Hi, I need you to design a driverless floor scrubber for indoor use. The customer is a contract cleaning company working in shopping centres and hospitals. It runs its own fleet and pays for every repair, so whatever wears has to be changed on site, quickly, by cleaners rather than technicians. The robot wets the floor, scrubs it and takes the dirty water up again, and people will be walking about while it works. It has to brake before it touches anyone, notice if it does touch something, and stay off stairs. If it dies in a corridor, one person must be able to push it away.

It carries 40 litres of clean water and works three hours on a charge. Allow 1.1 kW while scrubbing, at 24 V like the rest of their fleet. I want a scrubbed path of at least 450 mm and at least 0.8 m/s on the level. It must be no wider than 760 mm for the doorways and no taller than 1,250 mm so staff can see over it, and it must turn round in a 1.3 m aisle. Keep it under 170 kg without water, because it travels in vans. The buildings have 8% ramps, which it must climb with a full tank. Protection is IP23.

We plan 200 a year. Aim for €9,000 a robot in parts and labour, with no more than €150,000 for all the tooling. We have a general fabrication shop with machining, welding, printing and assembly. Around us are the usual suppliers for castings, forgings, plastics, rubber, extrusions, sheet metal, springs, electronics and coatings.

---

**Turning in the aisle**

The 1.3 m aisle decides the layout. A machine that pivots about the middle of its driven axle sweeps the least floor, so I use two driven wheels, steered by their difference in speed, and three castors. A steered front wheel could do the same turn if it steered to 90°, but it adds a steering motor, bearings and an encoder for the customer to maintain.

The brushes go ahead of the axle and the squeegee trails behind. One 450 mm disc centred 190 mm ahead of the axle would reach from 35 mm behind it to 415 mm ahead, through the front castor at 342 mm. Two 260 mm discs, 264 mm apart, fit and scrub 524 mm. They turn in opposite directions, so their drag doesn't steer the robot.

**Grip at the foot of a ramp**

Full, the robot weighs about 150 + 40 = 190 kg. An 8% ramp takes 190 × 9.81 × 0.08 = 149 N, and I add 2% rolling drag, 37 N. That is 186 N, or 7.5 N m at each 160 mm wheel. A 200 W gearmotor at 25:1 gives 13 N m rated, and 115 rpm gives 0.96 m/s.

Grip is harder. With the castors turned the worst way, their wheels stand 372 mm ahead of the axle and 180 mm behind it. At the foot of the ramp a rigid driven wheel would hang 0.08 × 372 × 180 / 552 = 9.7 mm in the air. Sprung castors would cure that but let the body nod in braking, and the laser scanner with it. I keep the castors rigid and put each drive on a sprung arm: 190 mm × sin 3° gives 9.9 mm each way. The spring's 625 N, times 115/190, plus the drive's own weight puts about 460 N on each wheel. At full droop about 390 N is left, and the wheel's own push, 130 mm below the arm's pivot, takes off another 64 N, so the climb needs a friction coefficient of up to 0.29.

The tread's centre lies 74 mm outside the arm plate's middle, which makes 34 N m of twist. A 60 × 30 × 3 tube carries it to a second pivot bush. On the 20 mm axle the two 6204 bearings sit 24 mm apart, and the outer one sees 460 × 61 / 24 = 1.2 kN, small for its size. A lip seal keeps water out.

**Scrubbing and drying**

The brush deck hangs on two parallel 115 mm links. A single arm of that length would tilt the discs 7.5° over 15 mm of wear; the links keep them flat. A 750 N screw actuator lifts the deck 50 mm. Its upper pin can slide 15 mm in its slots, so once down the deck rests on the brushes with its own 150 N and follows the floor. Each brush then needs about 75 N × 0.4 × 0.106 m = 3.2 N m, against 8 N m rated.

The rear blade is 666 mm across its tips, 71 mm beyond the brushes on each side. It swings 25° each way so that it trails in turns, and a spring centres it. Two small wheels stop its weight from folding the blades. Deck and squeegee steelwork is stainless 304, because it lives in detergent.

**Forty litres up, forty litres down**

One tank with a membrane would be lower, but the membrane wears in dirty water. Side by side, two tanks would move 40 kg from one flank to the other during a shift. The height limit leaves room to stack them, clean below and dirty above. Inside, the clean tank is 509 × 444 × 190 mm, or 43 litres before the drain notch, flutes and dishes; about 40 remain. The vacuum motor can pull 14 kPa, which puts 2.6 kN on the recovery tank's roof, so a moulded column props it. Both tanks are rotationally moulded HDPE with 6 mm walls, since a blow mould would cost too much for 200 a year.

The battery sits under them. Three hours at 1.1 kW is 3.3 kWh. Lead-acid at 35 Wh/kg would weigh 94 kg and break the mass limit. A 25.6 V, 150 Ah lithium iron phosphate pack holds 3.84 kWh in 35 kg.

**Frame, skin and the tooling money**

€150,000 over three years' output is €250 a robot. Injection moulds for ten large covers would swallow it, so side panels, nose, rear, top, lid and bumper are vacuum formed ABS, 3 mm thick and trimmed on a router. Only five smaller pieces get injection moulds: two vents, the wheel cap, the console and the tank lid. Hidden brackets are mostly printed. The frame is S235 sheet, 3 to 5 mm, laser cut, bent, welded and powder coated, with no dedicated press tools.

**People, walls and stairs**

The scanner looks out through a 41 mm gap between bumper and nose. With a friction coefficient of 0.3 on the driven wheels the robot slows at 1.45 m/s², so it needs 0.32 m from full speed plus reaction, inside a 0.5 m protective field. The bumper stands at least 11 mm proud of the skin round the nose and works four switches within its 7 mm of travel. Six downward sensors look for edges. The stop button removes torque from the drives and drops the main contactor. A handle on the console releases both wheel brakes for pushing.

**Leads, hoses and assembly**

Each wheel motor has one 12 mm hybrid cable through a gland. Leads and water hoses to the deck have slack for its 65 mm of travel. The suction hose lies in a bow behind the tanks and straightens as the squeegee drops. Lips on the tank tray and a cover over the control board shed drips.

The frame is welded and coated first. Then come electronics, drives, battery, squeegee linkage, brush deck, castors, tanks, top deck and vacuum motor, followed by bumper, wheels, squeegee and panels. In service the front door pulls off its magnets, the brushes pull off theirs, and two hand knobs free the squeegee. New blades then need only a hex key.

**Check against the brief**

- Path: 524 mm overall, but 4 mm between the discs relies on the bristles splaying; to be tested, and if a strip stays dirty the discs must be staggered.
- Speed: met, 0.96 m/s on the level.
- Width: met, 690 mm straight and about 730 mm with the squeegee fully swung.
- Height: met, 1,131 mm at the lid hinges.
- Turning: met, 1.07 m with the squeegee raised, 1.16 m with it down and fully swung.
- Mass: about 150 kg estimated; to be weighed.
- Ramp: met on torque; grip on a wet ramp to be tested. It needs 0.29, barely under the 0.3 assumed for braking; if the tyres give less, they or the springs must change.
- Water: about 40 litres; to be measured, and if it's short the tank must be taller.
- Three hours: met on energy at 1.1 kW with a new pack, which then has 14% left; once it has aged by more than that, it falls short. Must an aged pack still run three hours? That would take one with more capacity in the same size, since its bay is full, at more cost and weight. The water won't last that long without refills: at the pump's full 2 l/min it is gone in 20 minutes.
- Power draw, IP23 and pushing force: to be tested.
- Braking and touch: to be tested. In reverse and at the swinging tail both are missed: nothing looks for people behind, and the bumper's switches sit round the nose. The rear needs a scanner and a contact edge before release. Down a wet 8% ramp the robot slows at only 1.45 − 0.78 = 0.67 m/s² and would need 0.69 m from full speed, more than the field's 0.5 m, so control must hold it to 0.7 m/s there, which takes 0.37 m plus reaction.
- Stairs: to be tested. The edge sensors lead the trailing front castor by only 73 mm, enough at 0.3 m/s, so control holds it to that wherever the camera sees no floor. Just after reversing, the castor still points ahead and the lead is 13 mm; braking from 0.3 m/s takes 31 mm, and the robot could go over a stair edge. So control must hold it to 0.1 m/s after reversing, and each time the drives are switched on, in case someone has pushed it backwards, until the castor has swung round; how far that takes is to be tested. At that speed braking takes 0.1² / (2 × 1.45) = 3.4 mm, and the other 9.6 mm leave about 0.1 s to react.
- Changing what wears: met for brushes, which pull off; the blades' ten screws are to be timed with cleaners; missed for the driven wheels' tyres, which sit behind a thread-locked axle screw, for the castors and splash skirts, which are screwed on underneath, and for the squeegee's wheels, the vacuum motor with its carbon brushes and the battery, all screwed in; these need a technician. Before release all of them need fixings that a cleaner can undo and refit, and the cleaner needs a safe way to lift the robot and the 35 kg battery, at some extra cost.
- Cost: neither the €9,000 nor the €150,000 of tooling is costed; both need suppliers' prices before release. Formed covers, rotationally moulded tanks, sheet steel and printed brackets serve it.

Three weak spots remain. The recovery tank's switch trips at about 37 litres, before all 40 could come back, so that tank must be about 20 mm taller. Fully swung, the squeegee clears the castors by an estimated 2 mm, to be worked out with all play; if they can touch, its cover must be cut back. And the force at which a caught squeegee pulls free depends on how tight the cleaner turned the knobs; a clamp that sets this force by itself has to be worked out and tried. The model still has the recovery tank that is too low, the 150 Ah pack, wearing parts that need a technician, and a squeegee whose release depends on the knobs; it doesn't yet have a safe way to lift the robot or its battery, sensing for people behind, or the speed limits down ramps and after reversing.

design.py (build123d, millimetres) builds the pieces and their assembly, and ends with product, the parts list, where each made piece names the folder of its shop programs. Its other words: bodies: what moves as one, the first standing still; joins: how the copies of a body hold; joints: a tree, each at 0 in the pose drawn; stops: copies that meet at the end of a range; loops: pins that close a linkage; followers: pushed along until they touch; rolls: how it runs on the floor; springs: their two ends; cables: drawn only; order: each copy with the way it comes from, and how far; show: about six seconds of the product at work; along: threaded on before the wire is fixed; yearly: how many are made in a year; spec: the ratings, loads, sizes and flows of such a product; drives: what moves each axis; tools: tool points with their payload. Part 1 of 4:

FILE: design.py
"""Autonomous floor scrubbing robot: two driven wheels on sprung arms, three castors, two disc brushes and a trailing squeegee.

x points forward, y to the left; the origin lies on the floor under the middle of the drive axle."""
import math
from functools import cache

from build123d import *


SIDES = (-1, 1)  # right, left
PLATE, SHEET, RAIL = 4, 3, 5  # steel gauges; the inner bend radius is one thickness
M4_CLEAR, M5_CLEAR, M6_CLEAR, M8_CLEAR = 4.5, 5.5, 6.6, 9
M5_CLINCH, M6_CLINCH = 6.4, 8.7  # holes for self-clinching nuts

# ---- Skin: rows of height, front, rear, half width and fullness of the nose
SKIN = [(80, 450, -262, 341, 3.6), (225, 454, -272, 335, 3.5), (325, 452, -286, 330, 3.4), (475, 437, -293, 323, 3.25), (635, 405, -297, 315, 3.1),
        (795, 357, -338, 305, 2.9), (935, 301, -376, 293, 2.75), (1075, 238, -372, 280, 2.6), (1125, 214, -366, 275, 2.55)]
BUSTLE = [(60, 340, -392, 342, 6), (600, 340, -375, 317, 6)]
BUMPER = [(40, 398, -700, 282, 3.5, 0), (55, 416, -700, 298, 3.5, 1), (80, 436, -700, 313, 3.5, 5), (120, 454, -700, 322, 3.5, 11), (165, 463, -700, 326, 3.5, 15), (215, 467, -700, 329, 3.5, 17)]
FLARE_X = (10, 200)  # between these the bumper widens by its last column: all round the nose it stands 11 mm or more ahead of the skin
LID = [(1080, 218, -247, 263, 2.6), (1130, 200, -241, 257, 2.6)]
SKIN_LEVELS, ROUND = range(80, 1121, 80), range(180, 540, 10)
BUMPER_LEVELS = (40, 55, 72, 92, 115, 140, 165, 190, 215)
WIDEST_X, REAR_FULLNESS = -25, 6
WALL, SEAM, BOND = 3, 2, 0.2  # formed ABS, the gap between panels, the glue line behind them
DRAFT = 1  # on mouldings
LID_PLAY = 0.1
HEM_Z, SILL_Z, BROW_Z, CAP_Z, TOP_Z, LID_Z = 250, 346, 840, 1068, 1097, 1112
CAP_R, LID_R, BUSTLE_R = 13, 11, 10
FRONT_SEAM = [(354, 240), (289, 630), (118, 1078)]  # an arc in side view
FINGER_NOTCH = (36, 80, 12, 296, 600)  # in the left panel, to pull the door by its edge
REAR_SEAM_Y = 235
NOTCH_X, HEM_SLOPE = 127, 0.43  # behind the notch the hem falls to the rear, and the bustle's top with it
BUSTLE_SEAM = [(-95, 155), (-158, 449)]
HEEL, HEEL_ANGLE = (-221, 100), 28  # the bustle's lowest point; behind it the hem rises over the squeegee
REAR_PANEL_Z, REAR_PEGS = 398, [(-250, s * 30) for s in SIDES]
BUMPER_Z, BUMPER_FOOT_Z, BUMPER_TAIL = 203, 55, [(-160, 62), (-221, 92)]  # the squeegee's tips swing under the tail
ARCH_X, ARCH_Z, ARCH_R, ARCH_KNEE = (-122, 88), 168, 84, (-38, 122)
LEDGE_T, LEDGE_R, BUMP_TRAVEL = 6, 5, 8
BUMP_STOP, SCANNER_NOTCH = 7, 44  # the bumper lands on the chassis' nose, with its ledge still clear of the scanner
VENT, VENT_R, VENT_SLATS = [(122, 952), (-191, 955), (-141, 869)], 3.5, (932, 913, 894)
VENT_WALL, VENT_DEPTH, VENT_SLOTS = 2, 14, [(-65, 944, 190), (-95, 924, 110)]  # x, z and length of the air slots
HATCH_X, HATCH_Z, HATCH_RAKE, HATCH_GAP = (-112, 119), (426, 478), 45, 1.5
HATCH_PIN, HATCH_MAGNET_X, HATCH_MAGNET, HATCH_BACK_Y = (86, -313), -62, (6, 2), -286
WINDOW_Z, WINDOW, WINDOW_T = 940, (112, 28), 2
SONAR_Z, SONAR_D, SONAR_PITCH = 292, 20, 31
SONAR_PAIRS = [(454, 0), (427, 198), (427, -198), (222, 321), (222, -321)]  # plan places of the five pairs
EYE = (79, 975)  # side infrared sensor
CAP_OPENING, CAP_OPENING_X = (310, 380, 50), -50
CONSOLE, CONSOLE_Z, CONSOLE_X, SCREEN_Y, STOP_Y = (312, 170, 12), 965, -384, 32, -119
SCREEN, SCREEN_HOLES, CONTROL_PITCH = (236, 156), (222, 142), 80
LATCH_Y, LATCH_W, LOW_LATCH, HIGH_LATCH = 86, 24, (425, 362), (318, 820)  # the door's magnets
HOOK_Z, HOOK_X, HOOK_DROP = 300, (-100, 100), 8
STAY_Z, STAY_H, LAP, RIB_T, RIB_SCREW = 730, 24, 10, 6, (350, 203)  # stays and ribs hold the panels' front edges, and lap behind the seam
HINGE_X, HINGE_Z, HINGE_Y, HINGE_PITCH = -252, LID_Z + 6, 130, 26
PULL_X, PULL_HOLE = 165, 8.5  # ring pull on the lid

# ---- Frame
CHASSIS_Z, TRAY_Z, DECK_TOP_Z, SHELF_Z = 183, 418, 900, 256
UNDER_Z = CHASSIS_Z - PLATE
CHASSIS = [(-292, 245, 15), (-272, 266, 15), (-130, 266, 15), (-90, 298, 15), (470, 298)]  # left half; the nose is trimmed to the bumper's curve
RACK_X, RACK_Y, RACK_FLANGE = (-230, 170), 262, 30
RACK_WINDOWS = [(215, 270), (HOOK_Z, 390), (450, 640), (680, 860)]
RAIL_Y = 215
SCANNER_X, SCANNER_WALL = 388, [(174, 258), (346, 45)]
PANEL_X, PANEL_Y = 243, 228  # the upright wall of the electronics shelf
BULKHEAD_X, BULKHEAD_SCREW_Y = 50, (-170, 0, 170)
BAR_Z, BAR_H = 300, 60
POSTS = [(HINGE_X - 17, s * HINGE_Y) for s in SIDES] + [(150, s * 68) for s in SIDES]
POST_WEB_X, POST_SLOT, POST_SLOT_Z = 19, (20, 28, 3), 1044  # the console's hangers hook into the rear posts
LUG_H, LUG_W, LUG_Y, FLOAT_LUG_Y = 26, 24, 10.5, 25.7

# ---- Wheels and castors
WHEEL_D, RIM_D, TREAD_W, WHEEL_Y, CAP_D = 160, 136, 40, 271, 148
AXLE_Z = WHEEL_D / 2
AXLE_D, STUB_D, STUB_L, COLLAR_D, COLLAR = 20, 14, 26, 26, 4
BEARING_D, BEARING_W, BEARING_Y, SLEEVE_D, SLEEVE_L = 47, 14, 223, 28, 10  # 6204
SEAL_D, SEAL_W = 40, 7
HOUSING_D, HOUSING_FLANGE, HOUSING_T, HOUSING_L, DRIVE_PCD = 58, 96, 10, 50, 80
HUB_L, HUB_DISH, CAP_PCD = 26, 108, 122
BEARING_SPAN, HUB_SEAT = 2 * BEARING_W + SLEEVE_L, AXLE_D - 0.04
AXLE_L = BEARING_SPAN + SLEEVE_L + HUB_L - 1
WHEEL_KEY_Z = AXLE_L - 12.5
CASTOR_H, CASTOR_D, CASTOR_TRAIL, CASTOR_HOLES = 100, 75, 30, (61.5, 51.5)
FORK_Y, LINK_Y = 42.5, 43.8  # outer half width of every inner channel on a pivot, and inner half width of the outer one
CASTORS = [(342, 0), *((-150, s * (RAIL_Y - LINK_Y)) for s in SIDES)]  # all three are rigid, and keep the body level
DRIVE_SWING, DRIVE_EYE_R = 3, 50  # each drive swings 10 mm up and down on its arm, as the foot and the crest of an 8% ramp ask
DRIVE_SPRING_X, SEAT_Z, SPRING_ROD, ROD_SPACER = -75, 74.6, 120, 9
DRIVE_SPRING_D, DRIVE_SPRING_WIRE, DRIVE_SPRING_COILS, DRIVE_SPRING_FREE = 24, 4, 17, 132  # 625 N as fitted, which puts 460 N on the wheel

# ---- Brush deck
BRUSH_X, BRUSH_Y, BRUSH_D, DECK_R = 190, 132, 260, 136
LIFT, LINK_L, LINK_Z = 50, 115, (120, 160)
FLOAT = 15  # the actuator hangs in slots this long: once it has run past LIFT, the deck rests on the brushes with its own 150 N and follows floor and wear
LINK_ANGLE = math.degrees(math.asin(LIFT / 2 / LINK_L))
LINK_X = BRUSH_X + LINK_L * math.cos(math.radians(LINK_ANGLE))
DRIVE_PIVOT = (CASTORS[1][0] + LINK_X - CASTORS[0][0], LINK_Z[0])  # the castor brackets are alike: the front one carries the links, the rear ones the drive arms
DECK_Z = 58 + LIFT  # underside, raised
BRUSH_MOTOR_HOLES, BRUSH_SHAFT, DRIVER_PCD, NOZZLE_X = 74, 14, 66, -75
RIM_T, RIM_H, RIM_ARC, SKIRT_T, SKIRT_H = 2, 26, 130, 2, 50
SKIRT_SCREWS, SKIRT_SCREW_Z, SKIRT_BAND_H, RIM_TURN = (-57, -19, 19, 57), -14, 16, 80
PIN_D, PIN_HOLE, BUSH_D, BUSH_L = 10, 10.2, 12, 7
ACTUATOR_L = 207  # pin to pin when parked, 2 mm short of fully in

# ---- Squeegee, drawn flat on the floor about its swing pin, then raised
PIVOT, SWING_X, TILT, SWING = (-185, 104), -215, 28, 25  # pivots and swing
LEVER, OVERRUN = 55, 7  # the actuator runs on by OVERRUN into its slots: the squeegee then rests on its own wheels, and can fall 26 mm or rise 30
ROLL_PLAY, BLADE_BEND = 2, 2  # slots at the pivots let it lean with the floor, and its 35 N bend the blades over until the wheels bear
SUPPORTS, SUPPORT_D, SUPPORT_PITCH, SUPPORT_T = [(-165, s * 230) for s in SIDES], 30, 38, 1.5
SWING_T, ARM_T, THRUST_D, THRUST_T = 8, 6, 44, 1
SWING_WASHER_T = 1.6  # ISO 7092; it leaves the arm 0.6 of end play on the swing pin, for the scatter of plate, disc and washer
COVER_Y, COVER_REAR, COVER_FRONT, COVER_TIP, COVER_T, COVER_HOLE = 345, -195, -116, -36, 12, 9  # the front edge clears the rear castors in a turn
BAR_REAR, BAR_REAR_R, BAR_FRONT, BAR_FRONT_R, BAR_Y, BAR_T = -170, 600, -124, 800, 335, 20
BLADE_H, BLADE_T, BAND_H, BAND_T, CLAMP_Z = 40, 3, 18, 1.5, 30
EDGE_BREAK, BAR_TIP_R = 0.4, 2  # bar and bands are handled at each change of blades
REAR_ARC, FRONT_ARC = 67, 49
REAR_SCREWS, FRONT_SCREWS = (-30, -18, -6, 6, 18, 30), (-23, -8, 8, 23)
FRONT_SLITS, SLIT = (-19, -12, -4, 4, 12, 19), (4, 8)
PORT_X, PORT_D, HOSE_D = -147, 32, 38
KNOBS = [(-143, s * 70) for s in SIDES]
COVER_SCREWS = [(x, s * y) for x, y in ((-128, 160), (-94, 265)) for s in SIDES]
COVER_WASHER_T = 3
SWING_Z = BLADE_H + COVER_T
ARM_Z = SWING_Z + SWING_T + THRUST_T
STOP_R, SPRING_X, ANCHOR_H = 30, (-53, -114), 10

# ---- Tanks and what stands on them
TANK_Y, TANK_REAR, TANK_R, TANK_WALL, TANK_PLAY = 228, -231, 22, 6, 3
RIVET_HOLE, RIVET_HEAD = 9, 1.5  # lid and vacuum motor are screwed to M6 rivet nuts in the recovery tank, and move with its roof
DISH, DISH_R = 8, 62
CLEAN_FRONT, CLEAN_H, DIRTY_FRONT = 290, 202, 183
TANK_PAD, TANK_PAD_T, TANK_GAP = 40, 20, 15  # foam under the top deck takes up 5 mm either way in the height of the two mouldings
TANK_PADS = [(x, s * 184) for x in (-188, 140) for s in SIDES]
CLEAN_Z = TRAY_Z + SHEET
DIRTY_Z = CLEAN_Z + CLEAN_H
DIRTY_TOP = DECK_TOP_Z - TANK_GAP
DIRTY_H = DIRTY_TOP - DIRTY_Z
OVERFLOW, OVERFLOW_NECK, OVERFLOW_D, NECK_H = (229, 0), 64, 27, 26
FILLER, FILLER_D, FILLER_BORE, FILL_Z = (-312, 0), 59.6, 44, DIRTY_Z - 52  # G2 neck in the top cap; its hose enters the clean tank from behind
FILLER_HOLE = FILLER_D + 0.4
NECK, NECK_D, NECK_BORE = (-105, -80), 184, 146
LID_KNOB_R, LID_TURN, LID_EAR, LID_CROWN = 116, 135, (256, 44), 10
VACUUM, VACUUM_D, VACUUM_PCD, FLOAT_D = (25, 120), 145, 170, 68
VACUUM_SPACER, HORN, HORN_L = 3, (-40, 52), 105  # the exhaust horn's place beside the motor's axis and above its foot
VACUUM_Z = DIRTY_TOP + RIVET_HEAD + VACUUM_SPACER
COLUMN, COLUMN_D = (10, -5), 40  # props the recovery tank's roof against the vacuum
OUTLET, DRAIN, DRAIN_NOTCH = (112, -180), (-180, 178), (-142, 140)  # the drain is in the recovery tank's floor, over a notch in the clean tank
DRAIN_WAY, DRAIN_WAY_Z, CLIP_Y, CLIP_Z, CUFF_X, CUFF_D = (66, 52), 600, 186, 890, -404, 48  # the drain hose leaves by the rear panel and hangs in a clip
LEVELS, LEVEL_D = [(CLEAN_FRONT, -150, CLEAN_Z + 46), (CLEAN_FRONT, -110, DIRTY_Z - 40), (DIRTY_FRONT, -110, DIRTY_TOP - 38)], 20
HOSE_X, HOSE_Y = -262, 88  # the exhaust hose, on the left
SUCTION_BOW, WATER_ARCH_Z = [(-276, -82, 714), (-251, -328, 418), (-267, -122, 349)], 255  # the slack of the suction hose, on the right, and of the brushes' hoses

# ---- Electrics and water parts
BOARD, BOARD_HOLES, BOARD_X, BOARD_STANDOFF, COVER_STANDOFF = (100, 150), (90, 140), 350, 10, 20
FOOT = 5  # thickness of every screwed foot
WALL_UNITS = {"Wheel driver": (-155, 361, 130, 100), "Brush driver": (-10, 357, 130, 100), "Fuse box": (141, 389, 166, 46),
              "Contactor": (102, 330, 90, 50), "Isolator": (188, 335, 70, 56)}  # y, z, length, height
SHELF_UNITS = {"Converter": (335, -150, 80, 56), "Safety relay": (335, 150, 80, 56)}  # x, y, length along x, width
WATER_UNITS = {"Pump": (-50, 350, 150, 60), "Water valve": (0, 255, 64, 40)}
STRAINER, STRAINER_FOOT, STRAINER_TAILS = (-242, -150, 56, 64), 6.5, (9, 24)  # under the chassis, where a hand reaches its bowl and tap from behind
DECK_UNITS = {"Computer": (85, -150, 150, 110), "Vacuum relay": (-150, 140, 64, 44)}
BUFFERS, BUFFER_H = [(x, s * y) for x, y in ((60, 283), (362, 185)) for s in SIDES], 20
CLIFF = [(x, s * y) for x, y in ((385, 140), (180, 282), (-270, 243)) for s in SIDES]  # nose, flanks ahead of the driven wheels, and tail
BUMP_ANGLES, PLUNGER, PLUNGER_Z = (-13, 13, -56, 56), 43, 9  # four switches round the nose, 1 mm behind the bumper: about 80 N trips them within 3 mm
GLANDS, GLAND_D = [(102, -200), (118, -176), (106, 46)], 20
SHELF_WAYS, WAY_D = [(282, s * 90) for s in SIDES], 28  # cable holes
PANEL_WAYS, WAY_Z, WAY_H = [(-186, 52), (0, 140), (197, 46)], 284, 30  # y and length of the cable slots
PLUGS = {"pump": (-50, -46), "valve": (-50, -30), "squeegee lift": (-50, 24), "deck lift": (-50, 48),
         "supply": (-26, 75), "vacuum relay": (-6, 75), "contactor": (10, 75), "left cliff": (28, 75),
         "drivers": (-28, -75), "computer": (-10, -75), "key": (8, -75), "right cliff": (26, -75),
         "clean low": (50, -56), "clean high": (50, -42), "recovery high": (50, -28), "right sensors": (50, -10), "left sensors": (50, 50)}  # on the board's edges

X, Y, Z = Vector(1, 0, 0), Vector(0, 1, 0), Vector(0, 0, 1)
UP, DOWN = (Align.CENTER, Align.CENTER, Align.MIN), (Align.CENTER, Align.CENTER, Align.MAX)
CUT, KEEP = Mode.SUBTRACT, Mode.INTERSECT


# ======== Features
def at(point, way=Z, across=None):
    """A place whose z axis points along way."""
    return Plane(point, x_dir=across, z_dir=way).location


def polar(radius, angle):
    return radius * math.cos(math.radians(angle)), radius * math.sin(math.radians(angle))


def circle_of(diameter, count, start=0):
    return [polar(diameter / 2, start + k * 360 / count) for k in range(count)]


def grid(length, width, x=0, y=0):
    return [(x + i * length / 2, y + j * width / 2) for i in SIDES for j in SIDES]


def both_halves(half):
    """The corners of an outline that is symmetric about the x axis."""
    return [*half, *((x, -y, *r) for x, y, *r in reversed(half))]


def span(middle, width):
    return middle - width / 2, middle + width / 2


def block(xs, ys, zs, mode=Mode.ADD):
    with Locations(tuple(sum(v) / 2 for v in (xs, ys, zs))):
        Box(*(abs(b - a) for a, b in (xs, ys, zs)), mode=mode)


def rod(diameter, start, length, way=Z, mode=Mode.ADD):
    with Locations(at(start, way)):
        Cylinder(diameter / 2, length, align=UP, mode=mode)


def holes(diameter, points, z=0, depth=None):
    """Upright holes: down from z to a depth, or right through."""
    with Locations(*[(x, y, z) for x, y in points]):
        Cylinder(diameter / 2, depth or 4000, align=DOWN if depth else (Align.CENTER,) * 3, mode=CUT)


def outline(corners):
    """A flat face through corners (u, v) or (u, v, radius)."""
    face = Face(Wire.make_polygon([c[:2] for c in corners]))
    for u, v, radius in (c for c in corners if len(c) > 2):
        face = face.fillet_2d(radius, [face.vertices().sort_by_distance((u, v, 0))[0]])
    return face if face.normal_at().Z > 0 else -face


def bent(points, t):
    """The section of a bent sheet: points follow its outer face, turning left, and the metal lies on their left."""
    ways = [(Vector(b) - Vector(a)).normalized() for a, b in zip(points, points[1:])]
    lefts = [Z.cross(w) for w in (ways[0], *ways, ways[-1])]
    inner = [Vector(p) + (a + b) * (t / (1 + a.dot(b))) for p, a, b in zip(points, lefts, lefts[1:])]
    return outline([points[0], *((*p, 2 * t) for p in points[1:-1]), points[-1], tuple(inner[-1])[:2], *((p.X, p.Y, t) for p in inner[-2:0:-1]), tuple(inner[0])[:2]])


def across_y(face, y0, y1, mode=Mode.ADD):
    """Extrudes a side view (x, z) from y0 to y1."""
    extrude(Plane.XZ.offset(-y0) * face, amount=y1 - y0, dir=Y, mode=mode)


def along_x(face, x0, x1, mode=Mode.ADD):
    """Extrudes a front view (y, z) from x0 to x1."""
    extrude(Plane.YZ.offset(x0) * face, amount=x1 - x0, dir=X, mode=mode)


def upward(face, z0, z1, mode=Mode.ADD):
    """Extrudes a plan (x, y) from z0 to z1."""
    extrude(Pos(0, 0, z0) * face, amount=z1 - z0, dir=Z, mode=mode)


def spun(profile, place=Location(), mode=Mode.ADD):
    """Revolves a profile (radius, z) about the z axis of a place."""
    add(place * Solid.revolve(Plane.XZ * outline(profile), 360, Axis.Z), mode=mode)


def drafted(face, plane, length, mode=Mode.ADD, angle=DRAFT):
    """Extrudes a view off its plane, a negative length backward; it narrows on the way, as a mould wants it."""
    view = plane * (face if length > 0 else -face)
    add(Solid.extrude_taper(view, plane.z_dir * length, angle), mode=mode)


def rounded(length, width, radius, x=0, y=0):
    return outline([(x + i * length / 2, y + j * width / 2, radius) for i, j in ((-1, -1), (1, -1), (1, 1), (-1, 1))])


def grown(face, amount):
    return Face(face.outer_wire().offset_2d(amount))


def curved_strip(radius, thickness, z0, z1, arc):
    """A strip bent about z, with its middle on +x."""
    add(Rot(0, 0, -arc / 2) * Solid.revolve(Plane.XZ * outline([(radius, z0), (radius + thickness, z0), (radius + thickness, z1), (radius, z1)]), arc, Axis.Z))


# ======== The skin
def row_at(rows, z):
    """Front, rear, half width, fullness and flare at any height, on a smooth curve through the rows."""
    def rate(i, j):
        a, b = rows[max(i - 1, 0)], rows[min(i + 1, len(rows) - 1)]
        return (b[j] - a[j]) / (b[0] - a[0])
    k = max(min(sum(r[0] <= z for r in rows) - 1, len(rows) - 2), 0)
    h = rows[k + 1][0] - rows[k][0]
    t = (z - rows[k][0]) / h
    return [(1 + 2 * t) * (1 - t) ** 2 * rows[k][j] + t * (1 - t) ** 2 * h * rate(k, j) + t * t * (3 - 2 * t) * rows[k + 1][j] + t * t * (t - 1) * h * rate(k + 1, j) for j in range(1, len(rows[0]))]


def spot(rows, z, angle):
    front, rear, half, fullness, *flare = row_at(rows, z)
    c, s = polar(1, angle)
    n, length = (fullness, front - WIDEST_X) if c > 0 else (REAR_FULLNESS, WIDEST_X - rear)
    q = (abs(c) ** n + abs(s) ** n) ** (-1 / n)
    x = WIDEST_X + length * c * q
    t = min(max((x - FLARE_X[0]) / (FLARE_X[1] - FLARE_X[0]), 0), 1)
    return Vector(x, (half + sum(flare) * t * t * (3 - 2 * t)) * s * q, z)


def outward(rows, z, angle):
    return (spot(rows, z, angle + 0.1) - spot(rows, z, angle - 0.1)).cross(spot(rows, z + 1, angle) - spot(rows, z - 1, angle)).normalized()


def sunk(rows, z, angle, depth):
    """The point at height z that lies depth under the surface."""
    n = outward(rows, z, angle)
    return spot(rows, z, angle) - Vector(n.X, n.Y, 0) * (depth / (1 - n.Z ** 2))


def ring(points):
    return Wire([Edge.make_spline(points, periodic=True, parameters=list(range(len(points) + 1)))])


def lofted(rows, levels, depth):
    return Solid.make_loft([ring([sunk(rows, z, angle, depth) for angle in ROUND]) for z in levels])


def crowned(rows, low, top, radius, depth):
    """The body from a level up to a top plane, into which it rolls with a radius."""
    walls, rolls = [], []
    for angle in ROUND:
        z = top.origin.Z
        for _ in range(12):
            n = outward(rows, z, angle)
            centre = spot(rows, z, angle) - n * radius
            z -= (centre - top.origin).dot(top.z_dir) + radius
        turn = Axis((0, 0, 0), n.cross(top.z_dir))
        rolls.append([centre + n.rotate(turn, n.get_angle(top.z_dir) * k / 6) * (radius - depth) for k in range(7)])
        walls.append([sunk(rows, low + (rolls[-1][0].Z - low) * k / 3, angle, depth) for k in range(3)])
    wall, roll = ([ring(list(level)) for level in zip(*points)] for points in (walls, rolls))
    return Solid(Shell([Face(wall[0]), *Shell.make_loft(wall + roll[:1]).faces(), *Shell.make_loft(roll).faces(), Face(roll[-1])])).fix()


@cache
def skin(depth=0):
    return lofted(SKIN, SKIN_LEVELS, depth)


@cache
def shell():
    return skin() - skin(WALL)


@cache
def bumper_body(depth=0):
    return lofted(BUMPER, BUMPER_LEVELS, depth)


@cache
def bustle_body(depth=0):
    x, z = BUSTLE_SEAM[1]
    return crowned(BUSTLE, 0, Plane((x, 0, z), z_dir=(-HEM_SLOPE, 0, 1)).offset(-SEAM / 2), BUSTLE_R, depth)


@cache
def cap_body(depth=0):
    return crowned(SKIN, CAP_Z - 20, Plane.XY.offset(TOP_Z), CAP_R, depth)


@cache
def lid_body(depth=0):
    return crowned(LID, LID[0][0], Plane.XY.offset(LID_Z), LID_R, depth)


def on_skin(point, slide=0):
    """The place on the skin nearest a point, facing out; slide moves it sideways along the skin."""
    face = skin().faces().sort_by(SortBy.AREA)[-1]
    near = face.closest_points(Vector(point))[0]
    near = face.closest_points(near + Z.cross(face.normal_at(near)).normalized() * slide)[0]
    way = face.normal_at(near)
    return at(near, way if way.dot(Vector(near.X, near.Y, 0)) > 0 else -way)


@cache
def sonar_places():
    return [on_skin((x, y, SONAR_Z), s * SONAR_PITCH / 2) for x, y in SONAR_PAIRS for s in SIDES]


@cache
def eye_places():
    return [on_skin((EYE[0], s * 283, EYE[1])) for s in SIDES]


def side_sensors(side):
    return [p for p in sonar_places()[6:] + eye_places() if p.position.Y * side > 0]


def sensor_holes(places):
    with Locations(*places):
        Cylinder(SONAR_D / 2, 6 * WALL, mode=CUT)


def window_place():
    """Just behind the brow, sloping with it."""
    low, high = (spot(SKIN, WINDOW_Z + d, 0) for d in (-10, 10))
    return at(spot(SKIN, WINDOW_Z, 0), Y.cross(high - low), Y) * Pos(0, 0, -WALL - 4.5)


def seam_disc(gap):
    """In side view: all that lies behind the front seam, moved forward by gap."""
    arc = Edge.make_three_point_arc(*FRONT_SEAM)
    return Face(Wire.make_circle(arc.radius + gap, Plane(arc.arc_center)))


def hem_z(x):
    return HEM_Z + (x - NOTCH_X) * HEM_SLOPE


def side_view(side):
    """The side panel's outline, with room to spare at the top and the rear."""
    (x0, z0), (x1, z1) = BUSTLE_SEAM
    rake = (x1 - x0) / (z1 - z0)
    low = (hem_z(x0 + SEAM / 2) - z0) / (1 - rake * HEM_SLOPE)
    corners = [(500, HEM_Z), (500, 1150), (-450, 1150), (-450, z1 + SEAM / 2 + (-450 - x1) * HEM_SLOPE), (x1 + SEAM / 2, z1 + SEAM / 2 * (1 + HEM_SLOPE), 6),
               (x0 + SEAM / 2 + rake * low, z0 + low), (NOTCH_X, HEM_Z, 6)]
    view = (outline(corners) & seam_disc(-SEAM / 2)).faces()[0]
    return (view - rounded(*FINGER_NOTCH)).faces()[0] if side > 0 else view


def nose_view():
    return (outline([(0, 200), (500, 200), (500, 1150), (0, 1150)]) - seam_disc(SEAM / 2)).faces()[0]


def vent_view():
    return outline([(*p, VENT_R) for p in VENT])


def hatch_view():
    (x0, x1), (z0, z1) = HATCH_X, HATCH_Z
    return outline([(x1, z0, 25), (x1, z1, 25), (x0, z1, 12), (x0 + HATCH_RAKE, z0, 30)])


def bustle_view():
    """All that the bustle keeps, in side view."""
    (x0, z0), (x1, z1) = BUSTLE_SEAM
    x0, x1 = x0 - SEAM / 2, x1 - SEAM / 2
    run, rise = polar(300, HEEL_ANGLE)
    return outline([(x0, z0), (x0 + 1.2 * (x1 - x0), z0 + 1.2 * (z1 - z0)), (HEEL[0] - run, z0 + 1.2 * (z1 - z0)), (HEEL[0] - run, HEEL[1] + rise), HEEL])


def bustle_opening():
    """Seen along the hem from behind: the hole in the bustle's top, inside the panels that stand on it."""
    return rounded(2 * 298, 400, 95, 0, 200)


def bumper_view():
    (x0, z0), (x1, z1) = BUMPER_TAIL
    (rear, front), rim = ARCH_X, BUMPER_Z - BOND / 2
    return outline([(500, BUMPER_FOOT_Z), (500, rim), (x1, rim), (x1, z1), (x0, z0), (rear, z0), (rear, ARCH_KNEE[1], 40), (ARCH_KNEE[0], ARCH_Z, 100), (front, ARCH_Z, ARCH_R), (front, BUMPER_FOOT_Z)])


def side_panel(side):
    """Vacuum-formed side panel with its vent and sensor holes."""
    with BuildPart() as panel:
        add(shell())
        block((-500, 500), (side * REAR_SEAM_Y + side * SEAM / 2, side * 400), (0, CAP_Z - SEAM / 2), KEEP)
        across_y(side_view(side), -400, 400, KEEP)
        across_y(vent_view(), -400, 400, CUT)
        sensor_holes(side_sensors(side))
    return panel.part


def make_right_panel():
    with BuildPart() as panel:
        add(side_panel(-1))
        across_y(hatch_view(), -400, 0, CUT)
    return panel.part


def make_left_panel():  # mirror of the right one, without the hatch
    return side_panel(1)


def nose_panel(z0, z1):
    with BuildPart() as panel:
        add(shell())
        block((0, 500), (-400, 400), (z0, z1), KEEP)
        across_y(nose_view(), -400, 400, KEEP)
    return panel.part


def make_nose_band():
    with BuildPart() as band:
        add(nose_panel(HEM_Z, SILL_Z - SEAM / 2))
        sensor_holes(sonar_places()[:6])
    return band.part


def make_door():
    return nose_panel(SILL_Z + SEAM / 2, BROW_Z - SEAM / 2)


def window_view():
    with BuildSketch() as view:
        with Locations((0, WINDOW_Z)):
            SlotOverall(*WINDOW)
    return view.face()


def make_brow():
    with BuildPart() as brow:
        add(nose_panel(BROW_Z + SEAM / 2, CAP_Z - SEAM / 2))
        along_x(window_view(), 200, 400, CUT)
    return brow.part


def console_view(margin=0):
    width, height, radius = CONSOLE
    return rounded(width + 2 * margin, height + 2 * margin, radius + margin, 0, CONSOLE_Z)


def drain_way_view():
    return rounded(*DRAIN_WAY[::-1], 9, DRAIN[1], DRAIN_WAY_Z)


def make_rear_panel():
    with BuildPart() as panel:
        add(shell())
        block((-500, -150), span(0, 2 * REAR_SEAM_Y - SEAM), (REAR_PANEL_Z, CAP_Z - SEAM / 2), KEEP)
        along_x(console_view(), -500, -150, CUT)
        along_x(drain_way_view(), -500, -150, CUT)
    return panel.part


HEM_LEVEL = Rot(0, -HEEL_ANGLE, 0)
BUSTLE_SIDE = HEM_LEVEL * Location(Plane.XZ)
BUSTLE_TOP = HEM_LEVEL * at((-288, 0, 392), -X.rotate(Axis.Y, HEEL_ANGLE), -Y)


def make_bustle():
    """Drawn with its hem level, as it is formed."""
    with BuildPart() as bustle:
        add(HEM_LEVEL * bustle_body())
        add(HEM_LEVEL * bustle_body(WALL), mode=CUT)
        extrude(BUSTLE_SIDE * bustle_view(), amount=400, both=True, mode=KEEP)
        extrude(BUSTLE_TOP * bustle_opening(), amount=400, both=True, mode=CUT)
    return bustle.part


def post_screws():
    return [(x, y + s * HINGE_PITCH / 2) for x, y in POSTS for s in SIDES]


def lid_screws():
    return [(HINGE_X + 34, s * HINGE_Y + k * HINGE_PITCH / 2) for s in SIDES for k in SIDES]


def make_top_cap():
    with BuildPart() as cap:
        add(cap_body())
        add(cap_body(WALL), mode=CUT)
        split(bisect_by=Plane.XY.offset(CAP_Z + SEAM / 4))
        upward(rounded(*CAP_OPENING, CAP_OPENING_X), CAP_Z, LID_Z, CUT)
        holes(M6_CLEAR, post_screws())
        holes(FILLER_HOLE, [FILLER])
    return cap.part


def make_lid():
    with BuildPart() as lid:
        add(lid_body())
        add(lid_body(WALL), mode=CUT)
        split(bisect_by=Plane.XY.offset(TOP_Z + LID_PLAY))
        holes(M6_CLEAR, lid_screws())
        holes(PULL_HOLE, [(PULL_X, 0)])
    return lid.part


def make_bumper():
    with BuildPart() as bumper:
        add(bumper_body())
        add(bumper_body(WALL), mode=CUT)
        across_y(bumper_view(), -400, 400, KEEP)
    return bumper.part


def ledge_rim():
    return Edge.make_spline([tuple(spot(BUMPER, BUMPER_Z, angle))[:2] for angle in range(-90, 91, 10)], parameters=list(range(19)), tangents=[X, -X])


def ledge_plan():
    (x0, y0), (x1, y1), rim = *SCANNER_WALL, ledge_rim()
    inner = [(x0 + BUMP_TRAVEL, RACK_Y + BUMP_TRAVEL, 10), (x1 + BUMP_TRAVEL + 8, y1, 10), (SCANNER_X + SCANNER_NOTCH, y1, 20)]
    with BuildSketch() as plan:
        add(Face(Wire([rim, Edge.make_line(rim @ 1, rim @ 0)])))
        add(outline(both_halves([(2 * WIDEST_X, RACK_Y + BUMP_TRAVEL), *inner])), mode=CUT)
        with Locations(*BUFFERS):
            Circle(M6_CLEAR / 2, mode=CUT)
    return plan.face()


def make_bumper_ledge():
    """Black floor of the scanner gap. It is glued on the bumper's rim and stands on four rubber buffers, so that a knock moves the bumper onto its switches."""
    with BuildPart() as ledge:
        upward(ledge_plan(), 0, LEDGE_T)
        fillet(ledge.faces().sort_by()[-1].edges().sort_by(SortBy.LENGTH)[-1], LEDGE_R)
    return ledge.part


# ======== Mouldings in the panels' openings, and printed fittings that are bonded behind them
BEHIND = WALL + BOND
DECK_FACE_Z = DECK_TOP_Z + SHEET
VENT_PLANE = Plane.XZ.offset(302)
SLAT_T, POCKET_R = 1.6, 1.6  # on that plane; with the draft a slat is 2 thick at the skin
VENT_FILLET, VENT_BACK_R = VENT_WALL / 2, 2.2  # inside corners, and the back edge of the tub


def vent_tub():
    """The room that the louvre takes behind the side panel."""
    with BuildPart() as tub:
        drafted(grown(vent_view(), -0.5), VENT_PLANE, -40)
        add(skin(VENT_DEPTH + VENT_WALL), mode=CUT)
        fillet(tub.edges(Select.NEW), VENT_BACK_R)
    return tub.part


def make_right_vent():
    """Louvred wedge; its flange is bonded behind the side panel."""
    face = vent_view()
    edges, half = (VENT[0][1] + 4, *VENT_SLATS, VENT[2][1]), SLAT_T / 2
    with BuildPart() as pockets:
        for top, low in zip(edges, edges[1:]):
            pocket = (grown(face, -0.5 - VENT_WALL) & outline([(-300, low + half), (300, low + half), (300, top - half), (-300, top - half)])).faces()[0]
            drafted(grown(grown(pocket, -POCKET_R), POCKET_R), VENT_PLANE, -40)
        add(skin(VENT_DEPTH), mode=CUT)
        fillet(pockets.edges(Select.NEW), VENT_FILLET)
    with BuildPart() as vent:
        across_y(grown(face, 10), -400, -200)
        add(skin(BEHIND), mode=KEEP)
        add(skin(BEHIND + VENT_WALL), mode=CUT)
        add(vent_tub() & skin(0.5))
        fillet(vent.edges(Select.NEW), VENT_FILLET)
        add(pockets.part, mode=CUT)
        for x, z, length in VENT_SLOTS:
            across_y(rounded(length, 5, 2, x, z), -400, -200, CUT)
    return vent.part


def make_left_vent():
    with BuildPart() as vent:
        add(mirror(make_right_vent(), Plane.XZ, mode=Mode.PRIVATE))
    return vent.part


SIDE_FOOT_X, SIDE_FOOT_L = -95, 90


def vent_screws(side):
    return [(SIDE_FOOT_X + s * SIDE_FOOT_L / 3, side * 222) for s in SIDES]


def make_side_foot():
    """Bonded behind a vent and screwed to the top deck."""
    base = DECK_FACE_Z
    with BuildPart() as foot:
        along_x(outline([(-300, base), (-214, base), (-214, base + FOOT), (-258, base + FOOT), (-272, base + 16), (-300, base + 16)]), *span(SIDE_FOOT_X, SIDE_FOOT_L))
        add(skin(VENT_DEPTH + VENT_WALL + BOND), mode=KEEP)
        holes(M5_CLEAR, vent_screws(-1))
    return foot.part


def make_right_hanger():
    """Rib low on the side panel, with two hooks that drop over a window's edge in the rack."""
    with BuildPart() as hanger:
        block((HOOK_X[0] - 12, HOOK_X[1] + 12), (-400, -316), (HOOK_Z - 12, HOOK_Z + 14))
        for x in HOOK_X:
            block(span(x, 16), (-400, -RACK_Y + SHEET + 6), (HOOK_Z - HOOK_DROP + 2, HOOK_Z + 14))
            along_x(outline([(-RACK_Y - 0.4, HOOK_Z), (-RACK_Y + SHEET + 0.4, HOOK_Z), (-RACK_Y + SHEET + 1.5, HOOK_Z - HOOK_DROP), (-RACK_Y - 1.5, HOOK_Z - HOOK_DROP)]), x - 10, x + 10, CUT)
        add(skin(BEHIND), mode=KEEP)
    return hanger.part


def make_left_hanger():
    with BuildPart() as hanger:
        add(mirror(make_right_hanger(), Plane.XZ, mode=Mode.PRIVATE))
    return hanger.part


def seam_x(z):
    arc = Edge.make_three_point_arc(*FRONT_SEAM)
    return arc.arc_center.X + math.sqrt(arc.radius ** 2 - (z - arc.arc_center.Y) ** 2)


def make_right_stay():
    """Bonded behind the side panel's front edge and screwed to the rack; the door lies on its lap."""
    x, tip, y = RACK_X[1], seam_x(STAY_Z) + LAP, -RACK_SCREW_Y
    with BuildPart() as stay:
        upward(outline([(x, y + 9), (x + FOOT, y + 9), (x + FOOT, y - 8), (tip, y - 8), (tip, y - 47), (x, y - 47)]), *span(STAY_Z, STAY_H))
        add(skin(BEHIND), mode=KEEP)
        rod(M5_CLEAR, (x, y, STAY_Z), FOOT, X, CUT)
    return stay.part


def make_left_stay():
    with BuildPart() as stay:
        add(mirror(make_right_stay(), Plane.XZ, mode=Mode.PRIVATE))
    return stay.part


def make_band_rib():
    """Bonded behind one end of the nose band and screwed to the shelf; the side panel lies on its tip."""
    (x, y), z = RIB_SCREW, SHELF_Z + SHEET + RIB_T / 2
    edge = [tuple(sunk(SKIN, z, angle, BEHIND + 0.1))[:2] for angle in range(19, 50, 3)]
    with BuildPart() as rib:
        with BuildSketch():
            with BuildLine():
                Spline(*edge)
                Polyline(edge[-1], (edge[-1][0] - 8, edge[-1][1] - 14), (x - 12, y - 12), (x + 36, y - 12), (edge[0][0] - 20, edge[0][1] - 4), edge[0])
            make_face()
        extrude(amount=RIB_T, dir=Z)
        holes(M5_CLEAR, [RIB_SCREW])
    return rib.part


def make_rear_hanger():
    """Two pegs that drop into the tank tray's tongue."""
    with BuildPart() as hanger:
        block((-400, -286), (-60, 60), (CLEAN_Z - 6, CLEAN_Z + 30))
        for x, y in REAR_PEGS:
            across_y(outline([(-300, CLEAN_Z), (x + 7, CLEAN_Z), (x + 7, CLEAN_Z + FOOT), (-286, CLEAN_Z + 24), (-300, CLEAN_Z + 24)]), *span(y, 12))
            spun([(0, 0), (4, 0), (4, -5), (3, 1 - HOOK_DROP), (0, 1 - HOOK_DROP)], Pos(x, y, CLEAN_Z))
        add(skin(BEHIND), mode=KEEP)
    return hanger.part


def make_hose_clip():
    """Bonded on the rear panel; the drain hose's cuff snaps into it."""
    r = CUFF_D / 2
    with BuildPart() as clip:
        block((CUFF_X, CUFF_X + 60), span(CLIP_Y, 30), span(CLIP_Z, 30))
        rod(CUFF_D + 6, (CUFF_X, CLIP_Y, CLIP_Z - 15), 30)
        holes(CUFF_D + 0.2, [(CUFF_X, CLIP_Y)])
        upward(Pos(CUFF_X, CLIP_Y) * outline(both_halves([(-40, r + 12), (-7, r - 0.7), (0, r - 0.7)])), *span(CLIP_Z, 30), CUT)
        add(skin(-BOND), mode=CUT)
    return clip.part


def band_screws():
    return [(394, s * (LATCH_Y + 11)) for s in SIDES]


def rib_screws():
    return [(RIB_SCREW[0], s * RIB_SCREW[1]) for s in SIDES]


def magnet_pockets(latch, way):
    for s in SIDES:
        rod(10.2, (latch[0], s * LATCH_Y, latch[1]), 3, way, CUT)


def make_band_bracket():
    """Two posts behind the nose band. The door stands on their steps, against their magnets."""
    base, (x, z) = SHELF_Z + SHEET, LOW_LATCH
    with BuildPart() as bracket:
        block((440, 500), span(0, 2 * LATCH_Y), (base, base + 16))
        for s in SIDES:
            across_y(outline([(x - 16, base), (500, base), (500, SILL_Z + 2), (x, SILL_Z + 2), (x, z + 12), (x - 16, z + 12)]), *span(s * LATCH_Y, LATCH_W))
            block((385, x), (s * (LATCH_Y - 4), s * (LATCH_Y + 18)), (base, base + FOOT))
        block((x + 12, 500), (-200, 200), (SILL_Z - 4, 400), CUT)
        add(skin(BEHIND), mode=KEEP)
        magnet_pockets(LOW_LATCH, -X)
        holes(M5_CLEAR, band_screws())
    return bracket.part


def door_pad(latch, z0, z1, strip_x):
    """Two magnet pads behind the door, with cheeks that centre it on the posts."""
    with BuildPart() as pad:
        block((strip_x, 500), span(0, 2 * LATCH_Y), (z0, z1))
        for s in SIDES:
            block((latch[0], 500), span(s * LATCH_Y, LATCH_W + 10), (z0, z1))
            cheek = LATCH_Y + LATCH_W / 2
            upward(outline([(latch[0], s * (cheek + 0.4)), (latch[0] - 6, s * (cheek + 1.5)), (latch[0] - 6, s * (cheek + 5)), (latch[0], s * (cheek + 5))]), z0, z1)
        add(skin(BEHIND), mode=KEEP)
        magnet_pockets(latch, X)
    return pad.part


def make_lower_door_pad():
    return door_pad(LOW_LATCH, SILL_Z + 2, LOW_LATCH[1] + 14, 440)


def make_upper_door_pad():
    return door_pad(HIGH_LATCH, HIGH_LATCH[1] - 14, HIGH_LATCH[1] + 12, 332)


CAMERA_X, CAMERA, CAMERA_SCREW_Y = 254, (25, 90, 25), 22.5  # back face, size, M3 holes
BROW_SCREWS = [(174, s * 28) for s in SIDES]


def make_camera_mount():
    """Bonded behind the brow: it holds window and camera, and stands on the top deck."""
    base, top, half = DECK_FACE_Z, WINDOW_Z + 24, WINDOW[0] / 2 + 16
    with BuildPart() as mount:
        block((CAMERA_X - FOOT, 400), (-half, half), (base, top))
        block((CAMERA_X, CAMERA_X + 26), span(0, 2 * (half - FOOT)), (base + FOOT, top), CUT)
        block((CAMERA_X, 400), span(0, WINDOW[0] - 4), (WINDOW_Z - WINDOW[1] / 2 + 2, top), CUT)
        block((164, CAMERA_X), (-38, 38), (base, base + FOOT))
        across_y(outline([(164, base), (CAMERA_X, base), (CAMERA_X, base + 26), (164, base + 8)]), -4, 4)
        add(skin(BEHIND), mode=KEEP)
        with Locations(window_place() * Pos(0, 10)):
            Box(WINDOW[0] + 12.6, WINDOW[1] + 32.6, 10, align=UP, mode=CUT)
        for s in SIDES:
            rod(3.4, (CAMERA_X, s * CAMERA_SCREW_Y, WINDOW_Z), FOOT, -X, CUT)
        holes(M5_CLEAR, BROW_SCREWS)
    return mount.part


def make_brow_bracket():
    """Bonded behind the brow's lower edge; its two lugs carry the door's upper magnets."""
    (x, z), low, top = HIGH_LATCH, BROW_Z + 4, BROW_Z + 24
    with BuildPart() as bracket:
        block((x - 2, 400), span(0, 2 * LATCH_Y), (low, top))
        for s in SIDES:
            across_y(outline([(x - 16, top), (x - 12, z - 12), (x, z - 12), (x, low), (400, low), (400, top)]), *span(s * LATCH_Y, LATCH_W))
        add(skin(BEHIND), mode=KEEP)
        magnet_pockets(HIGH_LATCH, -X)
    return bracket.part


def make_camera_window():
    with BuildPart() as window:
        with BuildSketch():
            RectangleRounded(WINDOW[0] + 12, WINDOW[1] + 12, 3)
        extrude(amount=WINDOW_T)
    return window.part


CONSOLE_DEPTH, CONSOLE_PLAY, CONSOLE_FILLET = 40, 0.6, WALL / 2  # the play lets the panel's edge clear the flange's fillet
CONSOLE_PLANE = Plane.YZ.offset(CONSOLE_X + CONSOLE_DEPTH)


def console_hollow():
    with BuildPart() as hollow:
        drafted(console_view(-CONSOLE_PLAY - WALL), CONSOLE_PLANE, WALL - CONSOLE_DEPTH)
        fillet(hollow.faces().sort_by(Axis.X)[0].edges(), CONSOLE_FILLET)
    return hollow.part


def make_console():
    """Comes through the rear panel from inside and carries the touch screen, the stop button and the brake release."""
    with BuildPart() as console:
        along_x(console_view(10), -400, -300)
        add(skin(BEHIND), mode=KEEP)
        drafted(console_view(-CONSOLE_PLAY), CONSOLE_PLANE, -CONSOLE_DEPTH)
        fillet(console.edges(Select.NEW), CONSOLE_FILLET)
        add(skin(BEHIND + WALL), mode=CUT)
        fillet(console.faces().sort_by(Axis.X)[0].edges(), CONSOLE_FILLET + WALL)
        add(console_hollow(), mode=CUT)
        along_x(rounded(SCREEN[0] - 30, SCREEN[1] - 36, 4, SCREEN_Y, CONSOLE_Z + 6), CONSOLE_X, CONSOLE_X + WALL, CUT)
        for y, z in grid(*SCREEN_HOLES, SCREEN_Y, CONSOLE_Z):
            spun([(0, 0), (5.5, 0), (5.5, WALL), (4.5, WALL, WALL / 4), (4.3, 14), (0, 14)], at((CONSOLE_X, y, z), X))
            spun([(0, 0), (1.6, 0), (1.6, WALL), (1.72, 14), (0, 14)], at((CONSOLE_X, y, z), X), CUT)
        rod(22.4, (CONSOLE_X, STOP_Y, CONSOLE_Z + CONTROL_PITCH / 2), WALL, X, CUT)  # 22 mm control, IEC 60947-5-1
        rod(10.4, (CONSOLE_X, STOP_Y, CONSOLE_Z - CONTROL_PITCH / 2), WALL, X, CUT)  # brake release
    return console.part


CONSOLE_HANGER_Z, CONSOLE_HANGER_W = (1032, 1045.5), 12
HANGER_NOSE, HANGER_SHOULDER, HANGER_PLAY, HANGER_LEAD = 8, 14, 0.4, 1.5


def make_console_hanger():
    """Bonded into the console's top corner and hooked through a cap post, which takes a blow on the stop button or the screen."""
    (low, top), root, web = CONSOLE_HANGER_Z, CONSOLE_X + WALL, POSTS[0][0] + POST_WEB_X
    rear, front = web - RAIL - HANGER_PLAY, web + HANGER_PLAY
    heel, tip = low - HANGER_SHOULDER, low - HOOK_DROP
    with BuildPart() as hanger:
        across_y(outline([(root, low), (rear - 3 * HANGER_SHOULDER, low), (rear - HANGER_NOSE, heel), (rear, heel), (rear, low, 1), (front, low, 1), (front, tip + 2 * HANGER_LEAD),
                          (front + HANGER_LEAD, tip), (front + HANGER_NOSE, tip, 2), (front + HANGER_NOSE, top, 2), (root, top, 2)]), *span(0, CONSOLE_HANGER_W))
    return hanger.part


REAR_FOOT_SCREWS, FOOT_W = [(-274, s * 40) for s in SIDES], 24
BUSTLE_Y = 200
BUSTLE_SCREWS = [(x, s * BUSTLE_Y) for x in (-268, -244) for s in SIDES]


def make_rear_foot():
    """Bonded behind the rear panel, under the console, and screwed to the top deck."""
    x, base = REAR_FOOT_SCREWS[0][0], DECK_FACE_Z
    with BuildPart() as foot:
        across_y(outline([(-400, base - 78), (-336, base - 78), (x - 20, base), (x + 10, base), (x + 10, base + FOOT), (x - 9, base + FOOT), (x - 11, base + 14), (x - 28, base + 14),
                          (-340, base - 38), (-400, base - 58)]), *span(0, FOOT_W))
        add(skin(WALL + BOND / 4), mode=KEEP)
        holes(M5_CLEAR, [(x, 0)])
    return foot.part


def make_right_bustle_bracket():
    """Bonded into the bustle's corner, clear of the swinging suction hose."""
    (rear, _), (front, _), base = BUSTLE_SCREWS[0], BUSTLE_SCREWS[-1], CHASSIS_Z
    with BuildPart() as bracket:
        across_y(outline([(-420, base + 20), (-330, base), (front + 9, base), (front + 9, base + FOOT), (rear - 7, base + FOOT), (rear - 9, base + 18), (-362, base + 50), (-366, base + 90), (-420, base + 90)]),
                 *span(-BUSTLE_Y, FOOT_W + 6))
        add(bustle_body(WALL + BOND / 2), mode=KEEP)
        holes(M5_CLEAR, BUSTLE_SCREWS)
    return bracket.part


def make_left_bustle_bracket():
    with BuildPart() as bracket:
        add(mirror(make_right_bustle_bracket(), Plane.XZ, mode=Mode.PRIVATE))
    return bracket.part


HATCH_MID = sum(HATCH_Z) / 2
SOCKET_X, KEY_X = -10, 45


def make_hatch():
    """Flap over the charging socket, hinged near its front end: a push of 30 N there parts its magnets and swings it open."""
    x, y = HATCH_PIN
    with BuildPart() as hatch:
        across_y(grown(hatch_view(), -HATCH_GAP), -400, -200)
        add(shell(), mode=KEEP)
        for z in (HATCH_Z[0] + 4, HATCH_Z[1] - 12):
            rod(9, (x, y, z), 8)
            block(span(x, 9), (y, y - 8), (z, z + 8))
        rod(15, (HATCH_MAGNET_X, y, HATCH_MID), 9, -Y)
        rod(HATCH_MAGNET[0] + 0.2, (HATCH_MAGNET_X, y, HATCH_MID), HATCH_MAGNET[1], -Y, CUT)
        holes(3.3, [HATCH_PIN])
    return hatch.part

def make_socket_box():
    x, y = HATCH_PIN
    with BuildPart() as box:
        across_y(grown(hatch_view(), 10), -400, -314)
        across_y(grown(hatch_view(), 4), -400, HATCH_BACK_Y)
        across_y((grown(hatch_view(), 4) & rounded(88, 80, 1, x + 40, HATCH_MID)).faces()[0], -300, HATCH_BACK_Y + 10)  # deeper, for the open hatch's nose
        add(skin(BEHIND), mode=KEEP)
        across_y(grown(hatch_view(), 1), -400, HATCH_BACK_Y - 3, CUT)
        across_y((grown(hatch_view(), 1) & rounded(82, 80, 1, x + 40, HATCH_MID)).faces()[0], -300, HATCH_BACK_Y + 7, CUT)
        for z0, z1 in ((HATCH_Z[0] - 8, HATCH_Z[0] + 3.6), (HATCH_Z[1] - 3.6, HATCH_Z[1] + 8)):
            rod(8, (x, y, z0), z1 - z0)
        block((x - 1, x + 5.8), (y + 22, HATCH_BACK_Y + 8), span(HATCH_MID, 12))  # the open hatch's stop
        rod(15, (HATCH_MAGNET_X, y, HATCH_MID), HATCH_BACK_Y - y, Y)
        rod(HATCH_MAGNET[0] + 0.2, (HATCH_MAGNET_X, y, HATCH_MID), HATCH_MAGNET[1], Y, CUT)
        rod(24.4, (SOCKET_X, HATCH_BACK_Y, HATCH_MID), 4, -Y, CUT)
        rod(19.4, (KEY_X, HATCH_BACK_Y, HATCH_MID), 4, -Y, CUT)
        holes(3.1, [HATCH_PIN])
    return box.part


def make_lid_nut_plate():
    with BuildPart() as plate:
        upward(rounded(24, 80, 4), 0, RAIL)
        holes(5, [(0, s * HINGE_PITCH / 2) for s in SIDES])
    return plate.part


# ======== Frame: laser-cut steel, bent and MIG welded
def unit_studs(u, v, length, width):
    """The two studs through opposite corners of an electric or water unit's foot."""
    return [(u + s * (length / 2 - 6), v + s * (width / 2 - 6)) for s in SIDES]


def studs_of(units):
    return [p for unit in units.values() for p in unit_studs(*unit)]


def strainer_screws():
    x, y, length, width = STRAINER
    return [(x + u, y - v) for u, v in unit_studs(0, 0, length, width)]


def scanner_screws():
    return [(SCANNER_X, s * 37) for s in SIDES]


def bump_switch_places():
    """On the chassis, each with its x axis square to the bumper's wall."""
    z, places = CHASSIS_Z + PLUNGER_Z, []
    for angle in BUMP_ANGLES:
        n = outward(BUMPER, z, angle)
        way = Vector(n.X, n.Y, 0).normalized()
        places.append(at(sunk(BUMPER, z, angle, WALL + 1) - way * PLUNGER - Z * PLUNGER_Z, Z, way))
    return places


def bump_switch_screws():
    return [tuple((p * Pos(-6, s * 14)).position)[:2] for p in bump_switch_places() for s in SIDES]


def spring_rods():
    return [(DRIVE_SPRING_X, s * RACK_SCREW_Y) for s in SIDES]


def way_view(length, width):
    return Face(Wire.make_circle(width / 2)) if length == width else rounded(length, width, 9)


def make_chassis():
    with BuildPart() as chassis:
        upward(outline(both_halves(CHASSIS)), 0, PLATE)
        upward(Face(ring([sunk(BUMPER, UNDER_Z, angle, WALL + BUMP_STOP) - Z * UNDER_Z for angle in ROUND])), 0, PLATE, KEEP)  # the bumper's end stop
        upward(rounded(166, 2 * FORK_Y + 42, 10, BRUSH_X + 14), 0, PLATE, CUT)  # links and actuator
        holes(98, [(BRUSH_X, s * BRUSH_Y) for s in SIDES])  # brush motors
        holes(GLAND_D, GLANDS)
        for s in SIDES:  # water hoses
            upward(rounded(70, 50, 15, BRUSH_X + NOZZLE_X + 10, s * BRUSH_Y), 0, PLATE, CUT)
        upward(rounded(120, 200, 30, -130), 0, PLATE, CUT)
        holes(ELBOW_D, [(HOSE_X, HOSE_Y)])  # exhaust
        holes(8, spring_rods())
        holes(M6_CLEAR, BUFFERS + [(BULKHEAD_X + 19, y) for y in BULKHEAD_SCREW_Y])
        holes(12, CLIFF)
        holes(M5_CLINCH, BUSTLE_SCREWS)
        holes(4, scanner_screws() + bump_switch_screws() + strainer_screws())
    return chassis.part


def make_rail():
    """Stiffens the chassis from below; a drive arm's stroke ends against it."""
    low = AXLE_Z + DRIVE_EYE_R + 10
    with BuildPart() as rail:
        upward(outline([(-215, UNDER_Z), (-215, 160, 8), (-150, low, 30), (170, low, 30), (300, 155, 8), (300, UNDER_Z)]), 0, RAIL)
    return rail.part


DRIVE_ARM_H, SEAT, SEAT_SLOT = 30, (40, 38), (16, 13)
DRIVE_TUBE, DRIVE_TUBE_WALL, DRIVE_TUBE_R = (30, 60), 3, 6  # EN 10219 hollow section
DRIVE_TUBE_X, DRIVE_TUBE_Z, WELD_LAND, TUBE_DRAIN = -67, 96, 5, 6
LAND_X, LAND_Z = span(DRIVE_TUBE_X, DRIVE_TUBE[0] + 2 * WELD_LAND), span(DRIVE_TUBE_Z, DRIVE_TUBE[1] + 2 * WELD_LAND)
LEG_WAIST = (-112, 80, 40)  # the castor's wheel swings under it


def leg_corners():
    """The leg of a drive arm or its fork: round the bush, over the castor, and down to the tube."""
    (x, z), half = DRIVE_PIVOT, DRIVE_ARM_H / 2
    return [(x - half, z + half, 14), (x - half, z - half + 3, 14), LEG_WAIST, (LAND_X[0], LAND_Z[0], 8)]


def make_drive_arm():
    """Carries a wheel drive, and swings about a pin in the rear castor's bracket."""
    with BuildPart() as arm:
        u, v = polar(DRIVE_EYE_R, -110)
        upward(outline([*leg_corners(), (u, AXLE_Z + v), (0, AXLE_Z + DRIVE_EYE_R)]), 0, RAIL)
        rod(2 * DRIVE_EYE_R, (0, AXLE_Z, 0), RAIL)
        holes(BUSH_D, [DRIVE_PIVOT])
        holes(BEARING_D + 0.6, [(0, AXLE_Z)])
        holes(M6_CLEAR, [(u, AXLE_Z + v) for u, v in circle_of(DRIVE_PCD, 4, 45)])
    return arm.part


def make_drive_tube():
    """Welded between a drive arm and its fork, it takes the twist of the overhung wheel."""
    with BuildPart() as tube:
        with BuildSketch():
            RectangleRounded(*DRIVE_TUBE, DRIVE_TUBE_R)
            offset(amount=-DRIVE_TUBE_WALL, mode=CUT)
        extrude(amount=LINK_Y, both=True)
    return tube.part


def make_drive_fork():
    """Closes the drive tube, and reaches past the castor bracket to a second bush."""
    floor = DRIVE_TUBE_Z - DRIVE_TUBE[1] / 2 + DRIVE_TUBE_WALL
    with BuildPart() as fork:
        upward(outline([*leg_corners(), *((LAND_X[1], z, 8) for z in LAND_Z)]), 0, RAIL)
        holes(BUSH_D, [DRIVE_PIVOT])
        holes(TUBE_DRAIN, [(DRIVE_TUBE_X, floor + TUBE_DRAIN / 2)])  # vents and drains the tube
    return fork.part


def make_spring_seat():
    """Welded to the drive arm; the origin lies on the spring's rod."""
    (length, width), root = SEAT, RAIL_Y + RAIL - RACK_SCREW_Y
    with BuildPart() as seat:
        upward(outline([(-length / 2, root), (length / 2, root), (length / 2, root + width, 12), (-length / 2, root + width, 12)]), 0, RAIL)
        with BuildSketch():
            SlotOverall(*SEAT_SLOT)
        extrude(amount=RAIL, mode=CUT)
    return seat.part


DRIVE_SPRING_L = UNDER_Z - SEAT_Z - RAIL


def make_drive_spring():
    return washer(DRIVE_SPRING_D, DRIVE_SPRING_D - 2 * DRIVE_SPRING_WIRE, DRIVE_SPRING_L)


def channel(half, z_web, z_open, side):
    """A channel of plate across y, cut to an outline in side view."""
    flip = 1 if z_open > z_web else -1
    along_x(bent([(-flip * half, z_open), (-flip * half, z_web), (flip * half, z_web), (flip * half, z_open)], PLATE), -500, 500)
    across_y(outline(side), -half, half, KEEP)


def pin_holes(diameter, points):
    for x, z in points:
        rod(diameter, (x, -100, z), 200, Y, CUT)


def make_castor_bracket():
    with BuildPart() as bracket:
        channel(FORK_Y, CASTOR_H, UNDER_Z, [(-54, CASTOR_H), (44, CASTOR_H), (44, UNDER_Z), (-54, UNDER_Z)])
        holes(M6_CLINCH, grid(*CASTOR_HOLES))
        pin_holes(PIN_HOLE, [(LINK_X - CASTORS[0][0], z) for z in LINK_Z])
    return bracket.part


def make_squeegee_hanger():
    x, z = PIVOT
    with BuildPart() as hanger:
        channel(LINK_Y + PLATE, UNDER_Z, z - 15, [(x - 80, UNDER_Z), (x - 80, z + 48), (x - 12, z - 15, 12), (x + 12, z - 15, 12), (x + 12, z + 4, 12), (x - 35, z + 48), (x - 35, UNDER_Z)])
        pin_holes(BUSH_D, [PIVOT])
    return hanger.part


def lug_view(longer=0):
    front = LUG_W / 2 + longer
    return outline([(-LUG_W / 2, LUG_H), (-LUG_W / 2, -13, 10), (front, -13, 10), (front + 24, LUG_H - 6), (front + 24, LUG_H)])


def make_actuator_lug():
    """The squeegee's actuator slides forward in its slot once the blades stand on the floor."""
    with BuildPart() as lug:
        upward(lug_view(FLOAT), 0, PLATE)
        with BuildSketch(), Locations((FLOAT / 2, 0)):
            SlotOverall(FLOAT + PIN_D, PIN_D + 0.4)
        extrude(amount=PLATE, mode=CUT)
    return lug.part


def make_float_lug():
    with BuildPart() as lug:
        upward(lug_view(), 0, PLATE)
        with BuildSketch(), Locations((0, FLOAT / 2)):
            SlotOverall(FLOAT + PIN_D, PIN_D + 0.4, rotation=90)
        extrude(amount=PLATE, mode=CUT)
    return lug.part


RACK_L, RACK_MID, RACK_SCREW_Y = RACK_X[1] - RACK_X[0], sum(RACK_X) / 2, RACK_Y - 19
RACK_SCREW_X = (-165, 165)  # from its middle
